**Background**

Shops that saw, laser-dice and die-bond 150 mm wafers hold each wafer on tape in a steel film frame. They need an open, hand-carried 25-slot cassette that takes the frames between machines. On a machine, an elevator steps the cassette and a gripper draws out each frame and returns it.

**Goals**

- Hold 25 frames, 4 kg with wafers, touching neither the wafer nor the tape inside the frame's bore.
- Let an operator count slots from the front.
- Lift with one gloved hand, with 40 mm of finger room. Bear a 160 N lift without yielding.
- Keep every frame in when tilted 30 degrees mouth down. The retainer stays attached, works with a finger force of 2 to 10 N, and lies within the base outline when open.
- Stack loaded cassettes so that they cannot slide off.

**Constraints**

- Volume: 2,000 a year.
- Frame: 212 mm over flats, 228 mm outside diameter, 194 mm bore, 1.2 mm thick. Total side play 1 to 2.5 mm.
- Slots: first centre 12.5 mm above the seat, pitch 4.8 mm, each within 0.1 mm.
- Frames pushed home: centre within 1.5 mm of the cassette's mid-length.
- Elevator seat: takes a base 222 mm wide and 212 mm long, bearing on its two side edges. Its locating fork takes a cross key 7 mm wide, centred 15 mm behind mid-length, with its lower face 0.5 mm above the seat.
- Gripper: needs a free space above the top frame, on the centreline, 22 mm wide and 70 mm deep from the mouth.
- Height at most 165 mm with the carrying means at rest. Empty mass at most 2 kg.
- Clean-room air, 15 to 60 °C. Wiped with isopropanol or washed in deionised water with neutral detergent; it must drain.

---

### What the frames and the machine fix

The machine sets the slot heights, the base and the cross key. The frame sets the width: with 2 mm of side play the groove floors stand 214 mm apart. Grooves 8 mm deep put the rib tips 198 mm apart. A frame pushed fully to one side brings its bore edge 98 mm from the centre plane, and the tips are at 99 mm, so they stay under the steel ring. Between the tips and the 222 mm outline, 12 mm is left for each side: 8 mm of groove and 4 mm of web.

The loads are small but awkwardly placed:

- Frames at rest: 40 N on the shelves.
- Lift: 160 N through the top.
- Tilted 30 degrees mouth down: 40 × sin 30° = 20 N on the retainer.
- Held with its back down: 40 N on whatever stops the frames.

### An open rack, and what it gives up

| Choice | Option | Verdict |
|---|---|---|
| Sides | Moulded | 0.1 mm over the 115.2 mm slot stack is 0.09 %; shrinkage is hard to hold that closely |
| | Milled from plate | 140 cm³ of chips per side |
| | **Extruded ribs, finish-milled shelves** | The die makes the grooves; one light pass per shelf sets the height |
| Base | 3 mm plate | 340 g against 50 g, and it holds rinse water |
| | **Crossbar** | Ties the sides and carries the locating key |
| Retainer | Hinged panel | Parked outside, it needs a recess over most of a 4 mm web |
| | Loose drop-in bar | Not attached |
| | **Wire gate on one side** | Parks in one narrow groove |
| Carrying | Fixed handle | Tray floor at 132.5 + 40 finger room + 6 rod = 178.5 mm, over the 165 mm limit |
| | One folding handle on the centreline | Its pivot crosses the gripper's space |
| | **Two folding handles, 20 mm either side** | Both grips meet in one hand |

Two sides, a top tray and a crossbar form the rack. The back stays open except for two upright stops.

### Slots that find the frame and carry it on a flat

Each groove is 3.8 mm high at the mouth and 2.9 mm at the floor. The outer 5 mm of its lower face is a flat milled shelf, and from there the rib falls away 0.45 mm to its tip. A centred frame bears on 4 mm of shelf each side. At the front, a 6 mm bevel guides frames sideways, and slots flared to 4.5 mm guide them in height. A shallow round tick marks every second slot for counting.

The rear stops meet the round shoulders of the frame, 65 mm behind mid-length and 94 mm from the centre plane. A frame centred sideways stops with its centre 0.8 mm behind mid-length. A stop in the middle of the back would need arms from the tray or crossbar, which end well ahead of it.

### One wire across the mouth

The gate is 2.5 mm spring wire: a 139 mm upright leg between two 25 mm arms, hinged near the nose of the right side. Parked, the leg lies flush in a groove of the outer face. It swings 301 degrees round the nose to stand before the frame shoulders. There its arms point within 2 degrees of the frames' centre, so a sliding frame pushes along the arms and hardly turns the gate. Frames can slide 3 to 4 mm.

At 30 degrees of tilt the leg takes 20 / 0.66 = 30 N. As a simple beam that gives 30 × 139 / 8 / 1.53 = 340 MPa before preload, in wire of about 1,400 MPa.

The gate is bent tighter than it sits, so it clamps the side. Its lower arm snaps into a groove 0.2 mm deep when parked and 0.4 mm deep when shut. Its lower tip sits in a hole, and its flattened upper eye turns on a riveted post with 0.5 mm of room to rock. Steps in the side keep both arms within its height.

### Handles that vanish for stacking

Each handle is a U of 6 mm rod, 90 mm between leg centres, with 50 mm of reach. Upright, the grips touch with 48.7 mm of finger room above the tray floor. Folded outward, they top out at 140.3 mm, under the sides' 142.9 mm.

With 80 N per handle, which the 20 degree lean of the legs raises to 85 N along them:

- Grip, as a centre load: 85 × 90 / 4 / 21.2 = 90 MPa.
- 3 mm pivot rod, from leg to mid-rim: 42.5 × 7.5 / 2.65 = 120 MPa.
- Tray at the pivot holes, if the rear rim alone carried it: 80 × 79 / 148 = 43 MPa.

The last case matters because the gripper notch, 25 mm wide and 42 mm deep, cuts through the front rim.

Stacking pins stand 4 mm proud and enter 5.5 mm sockets in the cassette above. The sides carry the weight.

### Pieces and how they are made

| Piece | Count | Material | Process and what it asks |
|---|---|---|---|
| Sides | 2 | Aluminium 6063-T6 | Extruded, sawn, milled, anodised; one section for both hands, gaps under three times as deep as wide |
| Top tray | 1 | 6063-T6 | Extruded channel, milled; 7 mm rims take M4 threads |
| Crossbar | 1 | 6063-T6 | Extruded T, ends milled; shoulders match the tray's length |
| Rear stops | 2 | 6063-T6 | Sawn flat bar, tapped through so threads rinse out |
| Handles | 2 | Stainless 304 | Bent rod, one bend radius, cross-drilled after bending |
| Pivot rods | 2 | Stainless 304 | Bright rod, faced and knurled at one end |
| Gate | 1 | Stainless spring steel 301 | Wire-formed, end flattened and pierced |
| Gate post | 1 | Stainless 304 | Turned, then riveted in place |

Milling shelves and foot in one set-up ties every slot to the seat instead of to the die. Black anodising, 15 microns thick, covers the aluminium.

Bought, all stainless: two 5 × 12 dowel pins, four M4×16 and four M3×5 socket screws, and four M3×14 low-head screws. The low heads leave 1.5 mm of web to clamp on.

### Building it up

1. Press the pins and gate post into the sides; screw on the stops.
2. Lay the right handle in the tray and press in its rod, then the left.
3. Fit the crossbar and tray to the left side, then close with the right side.
4. Square the rack on a flat plate and tighten the tray screws, then the crossbar screws from below.
5. Spring the gate into its hole and onto the post, then rivet.
6. Gauge every slot.

### Check against the brief

| Target | Verdict |
|---|---|
| 25 frames, tape and wafer untouched | Met: tips stay 1 mm outside the bore at full side shift |
| Slots countable | Met: 12 ticks |
| One gloved hand, finger room 40 mm | Finger room met: 48.7 mm. Width missed for a large hand: the legs leave 84 mm, so the handles must be widened |
| 160 N lift | To be tested; the highest stress worked out is 120 MPa, in the pivot rods |
| Frames held at 30 degrees | To be tested; 340 MPa before preload |
| Retainer attached, within outline when open | Attached: missed when held mouth down, where the gate's lower end can slip out and leave it on its post alone. Outline: not shown, as the leg is drawn flush with the outer face and any error puts it outside; its parked detent must be turned inward, where the groove has 0.3 mm to spare |
| Finger force 2 to 10 N | To be tested; estimated 6 to 6.5 N, but about 14 N if friction reaches 0.7, so the gate's preload must be cut |
| Stacking | Met with both handles folded outward, by 4 mm of pin; missed with one left leaning |
| Side play 1 to 2.5 mm | Met: 2 mm |
| Slot heights within 0.1 mm | At 20 °C, to be tested by gauging. Missed at 60 °C: the top slot rises 127.7 × 0.0000234 × 40 = 0.12 mm; the top shelves must be milled about 0.05 mm low, which leaves 0.03 mm for machining |
| Frame centre within 1.5 mm | Met: 0.8 mm behind to 0.7 mm ahead over the side play, plus 0.2 mm of screw clearance |
| Seat and key | Outline and key met: 222 × 212 mm, key 7 mm wide and 0.5 mm above the seat. Bearing open: the right edge does not bear over its front 36 mm, where the gate's step is; the buyer must be asked whether the seat needs it there |
| Gripper space 22 × 70 mm | Met with both handles folded outward: 25 × 78 mm; missed with one left leaning |
| Height 165 mm | Missed when the handles stay up: let go while touching, they may prop each other up at 187 mm and must be folded by hand. With the handles down, at most 148.2 mm, one leaning on the other |
| Mass 2 kg | Met: 1.6 kg |
| 2,000 a year | Not shown: 2,000 × 50 = 100,000 shelves to mill, whose time must be worked out |
| Temperature, washing and draining | To be tested; grooves are open at both ends, but the tray's flat floor drains only at its notch and needs drain holes |

The model does not yet have the changes named above and below: among others, its handles still stay where they are left, and its gate's lower end can still spring free.

Trade-offs I accept, save where I name a change:

- A handle left leaning on the other stands 5.3 mm above the sides and crosses the gripper notch. It must be turned over before stacking or loading a machine; forgotten, it lifts the next cassette's crossbar 5.3 − 0.5 = 4.8 mm and tips the cassette, so that one side stands over 7 mm up, clear of its 4 mm pin, and can swing off. Before release, the handles must be made to fold outward by themselves when let go; whether one gloved hand can then gather both grips, 2 × (20 + 50) = 140 mm apart, must be tried.
- The straight part of the grip is 68 mm, and the legs leave 84 mm, less than a large bare hand's breadth of about 95 mm. The handles, and the tray round them, must be widened.
- Held still mouth down with the full load, I estimate that the gate's ends spread nearly 6 mm. Its tip reaches only 6.85 mm above the step, and the hole's flared mouth takes (7 − 2.7) / 2 = 2.15 mm of that. The 4.7 mm left is less than the spread, so the gate can slip out even without a jolt, and the cassette must not be held that way. Before release, the gate's lower end must be secured so that it cannot spring free. A longer tip won't do it: the hole already ends 11.05 − 10.2 = 0.85 mm below the first slot. Nor does a keeper fit under the lower arm, which swings only 0.5 mm above the seat. The step, the arm and the way its end is held have to be worked out together.
- The wire will wear the anodising in its detents and shed particles into clean-room air. How much must be measured before release; the detents may need hard inserts.
- Replacing the gate means pulling its post.
- Alkaline cleaners attack the anodising.

design.py (build123d, millimetres) builds the pieces and their assembly, and ends with product, the parts list, where each made piece names the folder of its shop programs. Its other words: bodies: what moves as one, the first standing still; joins: how the copies of a body hold; joints: a tree, each at 0 in the pose drawn; after: joints that move first; holds_by: the pair that keeps a setting, or hand, or load; flexible: thin and springy; stops: copies that meet at the end of a range; order: each copy with the way it comes from, and how far; show: about six seconds of the product at work; set: formed after fitting; carries: the load of its use; yearly: how many are made in a year; spec: the ratings, loads, sizes and flows of such a product.

FILE: design.py
"""25-slot cassette for 6 inch wafer frames. The frames go in from -y."""
from math import acos, asin, atan2, degrees

from build123d import *


WIDTH, LENGTH, HEIGHT = 222, 212, 142.9
LEFT, RIGHT = -1, 1
EDGE_R = 0.4  # corners of the extruded sections

# Frame slots for the film frame 150: 212 over its flats, 228 outside, bore 194, 1.2 thick
FRAME_FLATS, FRAME_PLAY = 212, 2
SLOTS, PITCH, FIRST_SLOT = 25, 4.8, 12.5  # from the base to the first slot's middle
SLOT_MOUTH, SLOT_FLOOR, SLOT_DEPTH = 3.8, 2.9, 8
SHELF_W = 5  # the milled flat that carries the frame; from it the rib falls away to its tip, clear of the tape
SLOT_Z = [FIRST_SLOT + i * PITCH for i in range(SLOTS)]
MIDDLE_Z = SLOT_Z[SLOTS // 2]
SPAN = FRAME_FLATS + FRAME_PLAY - 2 * SLOT_DEPTH  # between the rib tips

# Sides: x runs outward from the rib tips
SIDE_T = (WIDTH - SPAN) / 2
NOSE_Y, NOSE_BEVEL, CORNER = -LENGTH / 2, 6, 1.5
LEAD_W, LEAD_DEPTH = 4.5, 1  # each slot flares at 45 degrees on the bevel, which points the rib ends
TICK_D, TICK_DEPTH = 3, 0.3  # the slots are counted by a tick at every second one
TICK_X, TICK_Z = (SLOT_DEPTH + SIDE_T) / 2, SLOT_Z[1::2]

# Stacking: ISO 2338 pins above, sockets below
PIN_X, PIN_D, PIN_LENGTH, PIN_PROUD = 7, 5, 12, 4
PIN_SEAT_D, PIN_SEAT_DEPTH = 4.97, PIN_LENGTH - PIN_PROUD  # reamed; the pin is pressed home
SEAT_CHAMFER = 0.15
SOCKET_D, SOCKET_MOUTH = 5.5, 6.2
SOCKET_DEPTH = 5

# Socket screws: heads (diameter, height, key), then clearance holes and counterbores by thread
CAP_HEAD = {3: (5.5, 3, 2.5), 4: (7, 4, 3)}  # ISO 4762
LOW_HEAD = (5.5, 2, 2)  # DIN 7984 M3: it leaves 1.5 of the side's web to bear on
CLEAR_D, SINK_D = {3: 3.4, 4: 4.5}, {3: 6, 4: 8}
TRAY_SCREW, STOP_SCREW, BAR_SCREW = 4, 3, 3
STOP_SINK, BAR_SINK = 2.5, 3.3
TRAY_SINKS = {LEFT: (4.5, 4.5), RIGHT: (7, 4.5)}  # the right front one lies under the gate's groove
TRAY_SCREW_L, STOP_SCREW_L, BAR_SCREW_L = 16, 14, 5

# Top tray
TRAY_Y, TRAY_Z = -14, 130
TRAY_W, TRAY_H, TRAY_FLOOR, RIM = 112, 12, 2.5, 7
NOTCH_W, NOTCH_DEPTH = 25, 42
NOTCH_R = 1.5  # the cutter's corner
RIM_Y = [-(TRAY_W - RIM) / 2, (TRAY_W - RIM) / 2]
TRAY_SCREW_Z = TRAY_Z + TRAY_H / 2
TRAY_THREAD, TRAY_CORE_D, TRAY_CORE = 12.5, 3.3, 15

# Crossbar: its rib locates the cassette on a machine's elevator
BAR_Y, BAR_Z, BAR_W, BAR_T, BAR_R = 15, 5, 19, 3, 1
BAR_RIB_W, BAR_RIB_H = 7, 4.5
BAR_HOLE_X, BAR_HOLE_Y = 5, [-6, 6]
TONGUE, BAR_HOLE_DEPTH = 8.5, 9
MORTISE_W, MORTISE_H, MORTISE_DEPTH = 20.5, 3.3, 9  # its round ends centre the tongue within 0.1

# Rear stops: they meet the frame's rim when it is centred between the pins
STOP_Y, STOP_T, STOP_W, STOP_LENGTH = 70, 5, 10, 122
STOP_HOLE_Z = [-8 * PITCH, 8 * PITCH]

# Handles and their pivot rods
HANDLE_D, HANDLE_W, HANDLE_REACH, HANDLE_R = 6, 90, 50, 11
HANDLE_TAIL, HANDLE_CHAMFER, HANDLE_EYE = 3.5, 1, 3.2
ROD_X, ROD_H = 20, 7.2
ROD_D, ROD_LENGTH, ROD_CHAMFER, ROD_HOLE_D = 3, 111, 0.3, 3.05
KNURL_D, KNURL_LENGTH = 3.08, 4  # as pressed into the front rim; its crests are raised to 3.2

# Wire gate and its room on the right side
WIRE_D, GATE_ARM = 2.5, 25
GATE_R = 1.5 * WIRE_D  # the tightest bend in hard-drawn wire
GATE_X, GATE_Y, GATE_TOP = 7, -94, 141
EYE_LENGTH, EYE_W, EYE_T, EYE_BLEND, EYE_END = 13.5, 4.9, 1, 3, 3  # the flattened upper end
STEP_Y, TOP_STEP, LOW_STEP, STEP_CHAMFER = -71, 5.5, 3, 1
PARK_Y, PARK_W, PARK_DEPTH = -69.5, 7, 2.8
GATE_TIP, GATE_HOLE_D, GATE_HOLE_DEPTH = 7.7, 2.7, 7.2
GATE_MOUTH_D = 7  # clears the wire's bend

# The lower arm snaps into a detent groove at each setting; angles count from +y toward the slots
PARK_ANGLE = -degrees(asin((SIDE_T - WIRE_D / 2 - GATE_X) / GATE_ARM))  # the leg lies flush
SHUT_ANGLE = 50  # the arms point at the frames' centre, so the frames neither turn the gate nor wedge it
DETENT_D, DETENT_LENGTH = 5, 22
PARK_DETENT, SHUT_DETENT = 0.2, 0.4  # depths, for about 6 N at the leg
DETENTS = {PARK_ANGLE: PARK_DETENT, SHUT_ANGLE: SHUT_DETENT}
GATE_LOW = LOW_STEP + PARK_DETENT - WIRE_D / 2

# Gate post: pressed in to its shoulder, then riveted over the eye, which stays free to turn and rock
POST_D, POST_CHAMFER = 3.5, 0.3
SHANK_D, SHANK_LENGTH, POST_SEAT_D, POST_SEAT_DEPTH = 2.52, 4.5, 2.5, 5.5  # reamed for a press fit
SPIGOT_D, SPIGOT_LENGTH, EYE_D = 1.8, 1.5, 2
RIVET_D, RIVET_H = 2.8, 0.6
POST_Z = HEIGHT - TOP_STEP
POST_LENGTH = GATE_TOP - EYE_T / 2 - POST_Z

# Corners of the finished sections: the side's in x and z, the others' in y and z
GROOVE = [(0, -SLOT_MOUTH / 2), (SLOT_DEPTH - SHELF_W, -SLOT_FLOOR / 2), (SLOT_DEPTH, -SLOT_FLOOR / 2),
          (SLOT_DEPTH, SLOT_FLOOR / 2), (0, SLOT_MOUTH / 2)]
SIDE_SECTION = [(0, HEIGHT), (SIDE_T, HEIGHT), (SIDE_T, 0), (0, 0)] + [(x, z + dz) for z in SLOT_Z for x, dz in GROOVE]
TRAY_HALF = [(TRAY_W / 2, 0), (TRAY_W / 2, TRAY_H), (TRAY_W / 2 - RIM, TRAY_H), (TRAY_W / 2 - RIM, TRAY_FLOOR)]
BAR_HALF = [(BAR_RIB_W / 2, -BAR_RIB_H), (BAR_RIB_W / 2, 0), (BAR_W / 2, 0), (BAR_W / 2, BAR_T)]
TRAY_SECTION, BAR_SECTION = (half + [(-y, z) for y, z in reversed(half)] for half in (TRAY_HALF, BAR_HALF))


def plain_side(hand):
    """What both sides share, built right-handed."""
    outer, top = Plane.YZ.offset(SIDE_T), Plane.XY.offset(HEIGHT)
    with BuildPart() as side:
        with BuildSketch(Plane.XZ) as section:
            Polygon(*SIDE_SECTION, align=None)
            fillet(section.vertices().group_by(Axis.X)[0].sort_by(Axis.Y)[1:-1], EDGE_R)
        extrude(amount=LENGTH / 2, both=True)
        with BuildSketch(Plane.YZ) as outline:
            Rectangle(LENGTH, HEIGHT, align=(Align.CENTER, Align.MIN))
            chamfer(outline.vertices(), CORNER)
        extrude(amount=SIDE_T, mode=Mode.INTERSECT)
        with BuildSketch():  # lead-in for the frames
            Polygon((0, NOSE_Y), (NOSE_BEVEL, NOSE_Y), (0, NOSE_Y + NOSE_BEVEL), align=None)
        extrude(amount=HEIGHT, mode=Mode.SUBTRACT)
        with BuildSketch(Plane((NOSE_BEVEL, NOSE_Y, 0), x_dir=(0, 0, 1), z_dir=(-1, 1, 0))):
            with Locations(*[(z, 0) for z in SLOT_Z]):
                Trapezoid(LEAD_W, LEAD_DEPTH, 45, align=(Align.CENTER, Align.MIN))
        extrude(amount=SIDE_T, both=True, mode=Mode.SUBTRACT)
        with BuildSketch(Plane.XZ.offset(-NOSE_Y)):
            with Locations(*[(TICK_X, z) for z in TICK_Z]):
                Circle(TICK_D / 2)
        extrude(amount=-TICK_DEPTH, mode=Mode.SUBTRACT)
        with BuildSketch(Plane.YZ):
            with Locations((BAR_Y, BAR_Z + MORTISE_H / 2)):
                SlotOverall(MORTISE_W, MORTISE_H)
        extrude(amount=MORTISE_DEPTH, mode=Mode.SUBTRACT)
        with Locations(outer):
            for y, sink in zip(RIM_Y, TRAY_SINKS[hand]):
                with Locations((TRAY_Y + y, TRAY_SCREW_Z)):
                    CounterBoreHole(CLEAR_D[TRAY_SCREW] / 2, SINK_D[TRAY_SCREW] / 2, sink)
            with Locations(*[(STOP_Y, MIDDLE_Z + z) for z in STOP_HOLE_Z]):
                CounterBoreHole(CLEAR_D[STOP_SCREW] / 2, SINK_D[STOP_SCREW] / 2, STOP_SINK)
        with Locations(top * Pos(PIN_X, 0)):
            CounterSinkHole(PIN_SEAT_D / 2, PIN_SEAT_D / 2 + SEAT_CHAMFER, PIN_SEAT_DEPTH, 90)
        with Locations(Pos(PIN_X, 0) * Rot(X=180)):
            CounterSinkHole(SOCKET_D / 2, SOCKET_MOUTH / 2, SOCKET_DEPTH, 90)
        with Locations(*[Pos(BAR_HOLE_X, BAR_Y + y) * Rot(X=180) for y in BAR_HOLE_Y]):
            CounterBoreHole(CLEAR_D[BAR_SCREW] / 2, SINK_D[BAR_SCREW] / 2, BAR_SINK, BAR_HOLE_DEPTH)
    return side.part


def make_left_side():
    with BuildPart() as side:
        add(plain_side(LEFT))
        mirror(about=Plane.YZ, mode=Mode.REPLACE)
    return side.part


def make_right_side():
    with BuildPart() as side:
        add(plain_side(RIGHT))
        with BuildSketch(Plane.YZ) as outline:  # steps for the gate's arms
            with Locations((STEP_Y, 0)):
                Rectangle(LENGTH, HEIGHT, align=Align.MIN)
            with Locations((NOSE_Y, LOW_STEP)):
                Rectangle(LENGTH, HEIGHT - TOP_STEP - LOW_STEP, align=Align.MIN)
            nose, step, _ = outline.vertices().group_by(Axis.X)
            chamfer([*nose, step.sort_by(Axis.Y)[0], step.sort_by(Axis.Y)[-1]], STEP_CHAMFER)
        extrude(amount=SIDE_T, mode=Mode.INTERSECT)
        with BuildSketch():  # groove for the parked leg
            with Locations((SIDE_T, PARK_Y)):
                Rectangle(2 * PARK_DEPTH, PARK_W)
        extrude(amount=HEIGHT, mode=Mode.SUBTRACT)
        for angle, depth in DETENTS.items():
            with Locations(Pos(GATE_X, GATE_Y, LOW_STEP + depth - DETENT_D / 2) * Rot(Z=angle) * Rot(X=-90)):
                Cylinder(DETENT_D / 2, DETENT_LENGTH, align=(Align.CENTER, Align.CENTER, Align.MIN), mode=Mode.SUBTRACT)
        with Locations((GATE_X, GATE_Y, POST_Z)):
            CounterSinkHole(POST_SEAT_D / 2, POST_SEAT_D / 2 + SEAT_CHAMFER, POST_SEAT_DEPTH, 90)
        with Locations(Pos(GATE_X, GATE_Y, LOW_STEP) * Rot(X=180)):
            CounterSinkHole(GATE_HOLE_D / 2, GATE_MOUTH_D / 2, GATE_HOLE_DEPTH, 90)
    return side.part


def make_top_tray():
    with BuildPart() as tray:
        with BuildSketch(Plane.YZ) as section:
            Polygon(*TRAY_SECTION, align=None)
            fillet(section.vertices(), EDGE_R)
        extrude(amount=SPAN / 2, both=True)
        with BuildSketch():  # room for the machine's gripper
            with Locations((0, -TRAY_W / 2)):
                RectangleRounded(NOTCH_W, 2 * NOTCH_DEPTH, NOTCH_R)
        extrude(amount=TRAY_H, mode=Mode.SUBTRACT)
        with Locations(*[Plane.XZ * Pos(s * ROD_X, ROD_H) for s in (-1, 1)]):
            Hole(ROD_HOLE_D / 2)
        with Locations(*[Pos(s * SPAN / 2, y, TRAY_H / 2) * Rot(Y=s * 90) for s in (-1, 1) for y in RIM_Y]):
            Hole(TRAY_SCREW / 2, TRAY_THREAD)
            Hole(TRAY_CORE_D / 2, TRAY_CORE)
    return tray.part


def make_crossbar():
    with BuildPart() as bar:
        with BuildSketch(Plane.YZ) as section:
            Polygon(*BAR_SECTION, align=None)
            fillet(section.vertices(), BAR_R)
        extrude(amount=SPAN / 2 + TONGUE, both=True)
        with BuildSketch():  # the rib's ends are the shoulders that space the sides
            with GridLocations(SPAN + TONGUE, 0, 2, 1):
                Rectangle(TONGUE, BAR_W)
        extrude(amount=-BAR_RIB_H, mode=Mode.SUBTRACT)
        with Locations(*[(s * (SPAN / 2 + BAR_HOLE_X), y) for s in (-1, 1) for y in BAR_HOLE_Y]):
            Hole(BAR_SCREW / 2)
    return bar.part


def make_rear_stop():
    with BuildPart() as stop:
        with BuildSketch():
            RectangleRounded(STOP_T, STOP_W, EDGE_R)
        extrude(amount=STOP_LENGTH / 2, both=True)
        with Locations(*[Plane.YZ * Pos(0, z) for z in STOP_HOLE_Z]):
            Hole(STOP_SCREW / 2)
    return stop.part


def make_handle():
    y = HANDLE_W / 2
    with BuildPart() as handle:
        with BuildLine():
            FilletPolyline((-HANDLE_TAIL, -y), (HANDLE_REACH, -y), (HANDLE_REACH, y), (-HANDLE_TAIL, y), radius=HANDLE_R)
        with BuildSketch(Plane((-HANDLE_TAIL, -y, 0), z_dir=(1, 0, 0))):
            Circle(HANDLE_D / 2)
        sweep()
        chamfer(handle.edges().filter_by(GeomType.CIRCLE).group_by(Axis.X)[0], HANDLE_CHAMFER)
        with Locations(Plane.XZ):
            Hole(HANDLE_EYE / 2)
    return handle.part


def make_gate():
    """Bent further than it sits: its eye presses on the post's shoulder, its lower arm into the detents."""
    neck = EYE_LENGTH - EYE_END + EYE_BLEND
    round_end = Plane((0, neck, GATE_TOP), x_dir=(1, 0, 0), z_dir=(0, -1, 0))
    with BuildPart() as gate:
        with BuildLine(Plane.YZ):
            FilletPolyline((neck, GATE_TOP), (GATE_ARM, GATE_TOP), (GATE_ARM, GATE_LOW), (0, GATE_LOW),
                           (0, GATE_LOW + GATE_TIP), radius=GATE_R)
        with BuildSketch(round_end) as wire:
            Circle(WIRE_D / 2)
        sweep()
        with BuildSketch(round_end.offset(EYE_BLEND)) as flat:
            Rectangle(EYE_W, EYE_T)
        extrude(amount=EYE_LENGTH)
        loft([wire.sketch, flat.sketch])
        with Locations((0, 0, GATE_TOP)):
            Hole(EYE_D / 2, EYE_T)
    return gate.part


def plain_post(spigot_length):
    with BuildPart() as post:
        with BuildSketch():
            Circle(SHANK_D / 2)
        extrude(amount=-SHANK_LENGTH)
        chamfer(post.edges().sort_by(Axis.Z)[0], POST_CHAMFER)
        with BuildSketch():
            Circle(POST_D / 2)
        extrude(amount=POST_LENGTH)
        with BuildSketch(Plane.XY.offset(POST_LENGTH)):
            Circle(SPIGOT_D / 2)
        extrude(amount=spigot_length)
    return post.part


def make_gate_post():
    with BuildPart() as post:
        add(plain_post(SPIGOT_LENGTH))
        with BuildSketch(Plane.XY.offset(POST_LENGTH + SPIGOT_LENGTH)):
            Circle(RIVET_D / 2)
        extrude(amount=RIVET_H)
        fillet(post.edges().sort_by(Axis.Z)[-1], RIVET_H / 2)
    return post.part


def make_stacking_pin():
    with BuildPart() as pin:
        with BuildSketch():
            Circle(PIN_D / 2)
        extrude(amount=PIN_LENGTH)
        chamfer(pin.edges().filter_by(GeomType.CIRCLE), PIN_D / 10)
    return pin.part


def make_pivot_rod():
    with BuildPart() as rod:
        with BuildSketch():
            Circle(ROD_D / 2)
        extrude(amount=ROD_LENGTH)
        with BuildSketch(Plane.XY.offset(ROD_LENGTH)):
            Circle(KNURL_D / 2)
        extrude(amount=-KNURL_LENGTH)
        rims = rod.edges().filter_by(GeomType.CIRCLE).sort_by(Axis.Z)
        chamfer([rims[0], rims[-1]], ROD_CHAMFER)
    return rod.part


def make_screw(d, length, head_d, head_h, key):
    with BuildPart() as screw:
        with BuildSketch():
            Circle(head_d / 2)
        extrude(amount=head_h)
        with BuildSketch():
            Circle(d / 2)
        extrude(amount=-length)
        rims = screw.edges().filter_by(GeomType.CIRCLE).sort_by(Axis.Z)
        chamfer([rims[0], rims[-1]], d / 10)
        with BuildSketch(Plane.XY.offset(head_h)):
            RegularPolygon(key / 2, 6, major_radius=False)
        extrude(amount=-0.55 * head_h, mode=Mode.SUBTRACT)
    return screw.part


# The right handle lies on the tray's floor, the left one on the right one's tails; for stacking both fold outward
ROD_Z = TRAY_Z + ROD_H
DROOP = degrees(asin((ROD_H - TRAY_FLOOR - HANDLE_D / 2) / HANDLE_REACH))
REST = Vector(2 * ROD_X, 0, 0) + Vector(HANDLE_CHAMFER - HANDLE_TAIL, 0, HANDLE_D / 2).rotate(Axis.Y, DROOP)
LEAN = degrees(atan2(REST.Z, REST.X) + asin(HANDLE_D / 2 / REST.length))
FOLD = 180 + DROOP - LEAN
CARRY = degrees(acos((ROD_X - HANDLE_D / 2) / HANDLE_REACH))  # the grips meet

# The gate swings round the nose to its shut detent; pushed beyond, it meets the tray's rim and still bars the frames
SHUT = 360 + PARK_ANGLE - SHUT_ANGLE
OVERRUN = 360 + PARK_ANGLE - degrees(acos((TRAY_Y - TRAY_W / 2 - WIRE_D / 2 - GATE_Y) / GATE_ARM))

if __name__ == "__main__":
    stop, handle, rod = make_rear_stop(), make_handle(), make_pivot_rod()
    pin = make_stacking_pin()
    tray_screw = make_screw(TRAY_SCREW, TRAY_SCREW_L, *CAP_HEAD[TRAY_SCREW])
    stop_screw = make_screw(STOP_SCREW, STOP_SCREW_L, *LOW_HEAD)
    bar_screw = make_screw(BAR_SCREW, BAR_SCREW_L, *CAP_HEAD[BAR_SCREW])
    hands = (LEFT, RIGHT)
    assembly = Compound(children=[
        Location((-SPAN / 2, 0, 0)) * make_left_side(),  # Left side-1
        Location((SPAN / 2, 0, 0)) * make_right_side(),  # Right side-1
        Location((0, TRAY_Y, TRAY_Z)) * make_top_tray(),  # Top tray-1
        Location((0, BAR_Y, BAR_Z)) * make_crossbar(),  # Crossbar-1
        *[Location((s * (SPAN - STOP_T) / 2, STOP_Y, MIDDLE_Z)) * stop for s in hands],  # Rear stop
        Location((-ROD_X, TRAY_Y, ROD_Z), (0, -LEAN, 0)) * handle,  # Handle-1
        Location((ROD_X, TRAY_Y, ROD_Z), (0, DROOP, 0)) * handle,  # Handle-2
        *[Location((s * ROD_X, TRAY_Y + ROD_LENGTH / 2, ROD_Z), (90, 0, 0)) * rod for s in hands],  # Pivot rod
        Location((SPAN / 2 + GATE_X, GATE_Y, 0), (0, 0, PARK_ANGLE)) * make_gate(),  # Gate-1
        Location((SPAN / 2 + GATE_X, GATE_Y, POST_Z)) * make_gate_post(),  # Gate post-1
        *[Location((s * (SPAN / 2 + PIN_X), 0, HEIGHT - PIN_SEAT_DEPTH)) * pin for s in hands],  # Stacking pin
        *[Location((s * (WIDTH / 2 - sink), TRAY_Y + y, TRAY_SCREW_Z), (0, s * 90, 0)) * tray_screw
          for s in hands for y, sink in zip(RIM_Y, TRAY_SINKS[s])],  # Tray screw
        *[Location((s * (WIDTH / 2 - STOP_SINK), STOP_Y, MIDDLE_Z + z), (0, s * 90, 0)) * stop_screw
          for s in hands for z in STOP_HOLE_Z],  # Stop screw
        *[Location((s * (SPAN / 2 + BAR_HOLE_X), BAR_Y + y, BAR_SINK), (180, 0, 0)) * bar_screw
          for s in hands for y in BAR_HOLE_Y],  # Crossbar screw
    ])

ANODISED = {"material": "aluminium 6063-T6", "finish": "black anodised aluminium"}
STAINLESS = {"material": "stainless steel 304", "finish": "stainless steel"}
product = {
    "name": "6 inch wafer frame cassette, 25 slots",
    "yearly": 2000,
    "pieces": {
        "Left side": {"folder": "left_side", **ANODISED},
        "Right side": {"folder": "right_side", **ANODISED},
        "Top tray": {"folder": "top_tray", **ANODISED},
        "Crossbar": {"folder": "crossbar", **ANODISED},
        "Rear stop": {"folder": "rear_stop", **ANODISED},
        "Handle": {"folder": "handle", **STAINLESS},
        "Pivot rod": {"folder": "pivot_rod", **STAINLESS},
        "Gate": {"folder": "gate", "flexible": True, **STAINLESS, "material": "stainless spring steel 301"},
        "Gate post": {"folder": "gate_post", "set": True, **STAINLESS},
        "Stacking pin": {"bought": f"ISO2338 {PIN_D}x{PIN_LENGTH}", **STAINLESS, "material": "stainless steel 303"},
        "Tray screw": {"bought": f"ISO4762 M{TRAY_SCREW}x{TRAY_SCREW_L}", **STAINLESS},
        "Stop screw": {"bought": f"low head socket screw DIN 7984 M{STOP_SCREW}x{STOP_SCREW_L}", **STAINLESS,
                       "threads": [{"male": True, "d": STOP_SCREW, "pitch": 0.5, "from": [0, 0, 0], "to": [0, 0, -STOP_SCREW_L]}]},
        "Crossbar screw": {"bought": f"ISO4762 M{BAR_SCREW}x{BAR_SCREW_L}", **STAINLESS},
    },
    "bodies": {"rack": ["Left side-1"], "left handle": ["Handle-1"], "right handle": ["Handle-2"], "gate": ["Gate-1"]},
    "joins": [
        ["Stacking pin-1", "Left side-1", "press"], ["Stacking pin-2", "Right side-1", "press"],
        ["Pivot rod-1", "Top tray-1", "press"], ["Pivot rod-2", "Top tray-1", "press"],
        ["Gate post-1", "Right side-1", "press"],
    ],
    "joints": [
        {"name": "left handle", "type": "hinge", "on": "rack", "moves": "left handle", "at": [-ROD_X, TRAY_Y, ROD_Z],
         "axis": [0, -1, 0], "range": [0, FOLD], "holds_by": "hand"},
        {"name": "right handle", "type": "hinge", "on": "rack", "moves": "right handle", "at": [ROD_X, TRAY_Y, ROD_Z],
         "axis": [0, -1, 0], "range": [0, FOLD], "holds_by": "hand", "after": {"left handle": FOLD}},
        # Leaving a detent, the wire also springs open and its lower arm drops by the detent's depth
        {"name": "gate", "type": "hinge", "on": "rack", "moves": "gate", "at": [SPAN / 2 + GATE_X, GATE_Y, MIDDLE_Z],
         "axis": [0, 0, -1], "range": [0, OVERRUN], "holds_by": ["Gate-1", "Right side-1"]},
    ],
    "stops": [
        {"joint": "left handle", "at": 0, "between": ["Handle-1", "Handle-2"]},
        {"joint": "left handle", "at": FOLD, "between": ["Handle-1", "Top tray-1"]},
        {"joint": "right handle", "at": 0, "between": ["Handle-2", "Top tray-1"]},
        {"joint": "right handle", "at": FOLD, "between": ["Handle-2", "Handle-1"]},
        {"joint": "gate", "at": 0, "between": ["Gate-1", "Right side-1"]},
        {"joint": "gate", "at": OVERRUN, "between": ["Gate-1", "Top tray-1"]},
    ],
    "order": [
        {"group": "left", "steps": [
            {"put": ["Left side-1"]},
            {"put": ["Stacking pin-1"], "from": [0, 0, 1], "travel": 15},
            {"put": ["Rear stop-1"], "from": [1, 0, 0], "travel": 15},
            {"put": ["Stop screw-1", "Stop screw-2"], "from": [-1, 0, 0], "travel": 25}]},
        {"group": "right", "steps": [
            {"put": ["Right side-1"]},
            {"put": ["Stacking pin-2", "Gate post-1"], "from": [0, 0, 1], "travel": 15},
            {"put": ["Rear stop-2"], "from": [-1, 0, 0], "travel": 15},
            {"put": ["Stop screw-3", "Stop screw-4"], "from": [1, 0, 0], "travel": 25}]},
        {"group": "top", "steps": [
            {"put": ["Top tray-1"]},
            {"put": ["Handle-2"], "from": [0, 0, 1], "travel": 20},
            {"put": ["Pivot rod-2"], "from": [0, -1, 0], "travel": 120},
            {"put": ["Handle-1"], "from": [0, 0, 1], "travel": 20},
            {"put": ["Pivot rod-1"], "from": [0, -1, 0], "travel": 120}]},
        {"put": ["@left"]},
        {"put": ["Crossbar-1"], "from": [1, 0, 0], "travel": 20},
        {"put": ["Crossbar screw-1", "Crossbar screw-2"], "from": [0, 0, -1], "travel": 15},
        {"put": ["@top"], "from": [1, 0, 0], "travel": 20},
        {"put": ["Tray screw-1", "Tray screw-2"], "from": [-1, 0, 0], "travel": 25},
        {"put": ["@right"], "from": [1, 0, 0], "travel": 20},
        {"put": ["Tray screw-3", "Tray screw-4"], "from": [1, 0, 0], "travel": 25},
        {"put": ["Crossbar screw-3", "Crossbar screw-4"], "from": [0, 0, -1], "travel": 15},
        # Held sprung open, the gate is slid over the nose and let go into its hole and onto the post, which is then riveted
        {"put": ["Gate-1"], "from": [1, 0, 0], "travel": 20},
    ],
    "show": [
        {"move": {"gate": SHUT}, "seconds": 1.8},
        {"move": {"left handle": CARRY - LEAN}, "seconds": 0.7},
        {"move": {"right handle": 180 + DROOP - CARRY}, "seconds": 1},
        {"move": {"left handle": FOLD, "right handle": 0}, "seconds": 1.2},
        {"move": {"gate": 0}, "seconds": 1.5},
    ],
    "carries": [{"on": ["Left side-1", "Right side-1"], "newtons": 40}],  # 25 frames with wafers
    "spec": {
        "size": [WIDTH, LENGTH, None], "grams": 1600, "wafer": 150, "range_c": [15, 60],
        "mates": [*[[side, "frame slots 150", [0, 0, FIRST_SLOT - SLOT_FLOOR / 2], [0, 0, 1]] for side in ("Left side-1", "Right side-1")],
                  ["Crossbar-1", "elevator seat"], ["Stacking pin-1", "stacking pin"], ["Stacking pin-2", "stacking pin"]],
        "loads": [{"on": f"Handle-{n}", "newtons": 80, "way": [0, 0, 1]} for n in (1, 2)],  # borne with the handles raised
    },
}
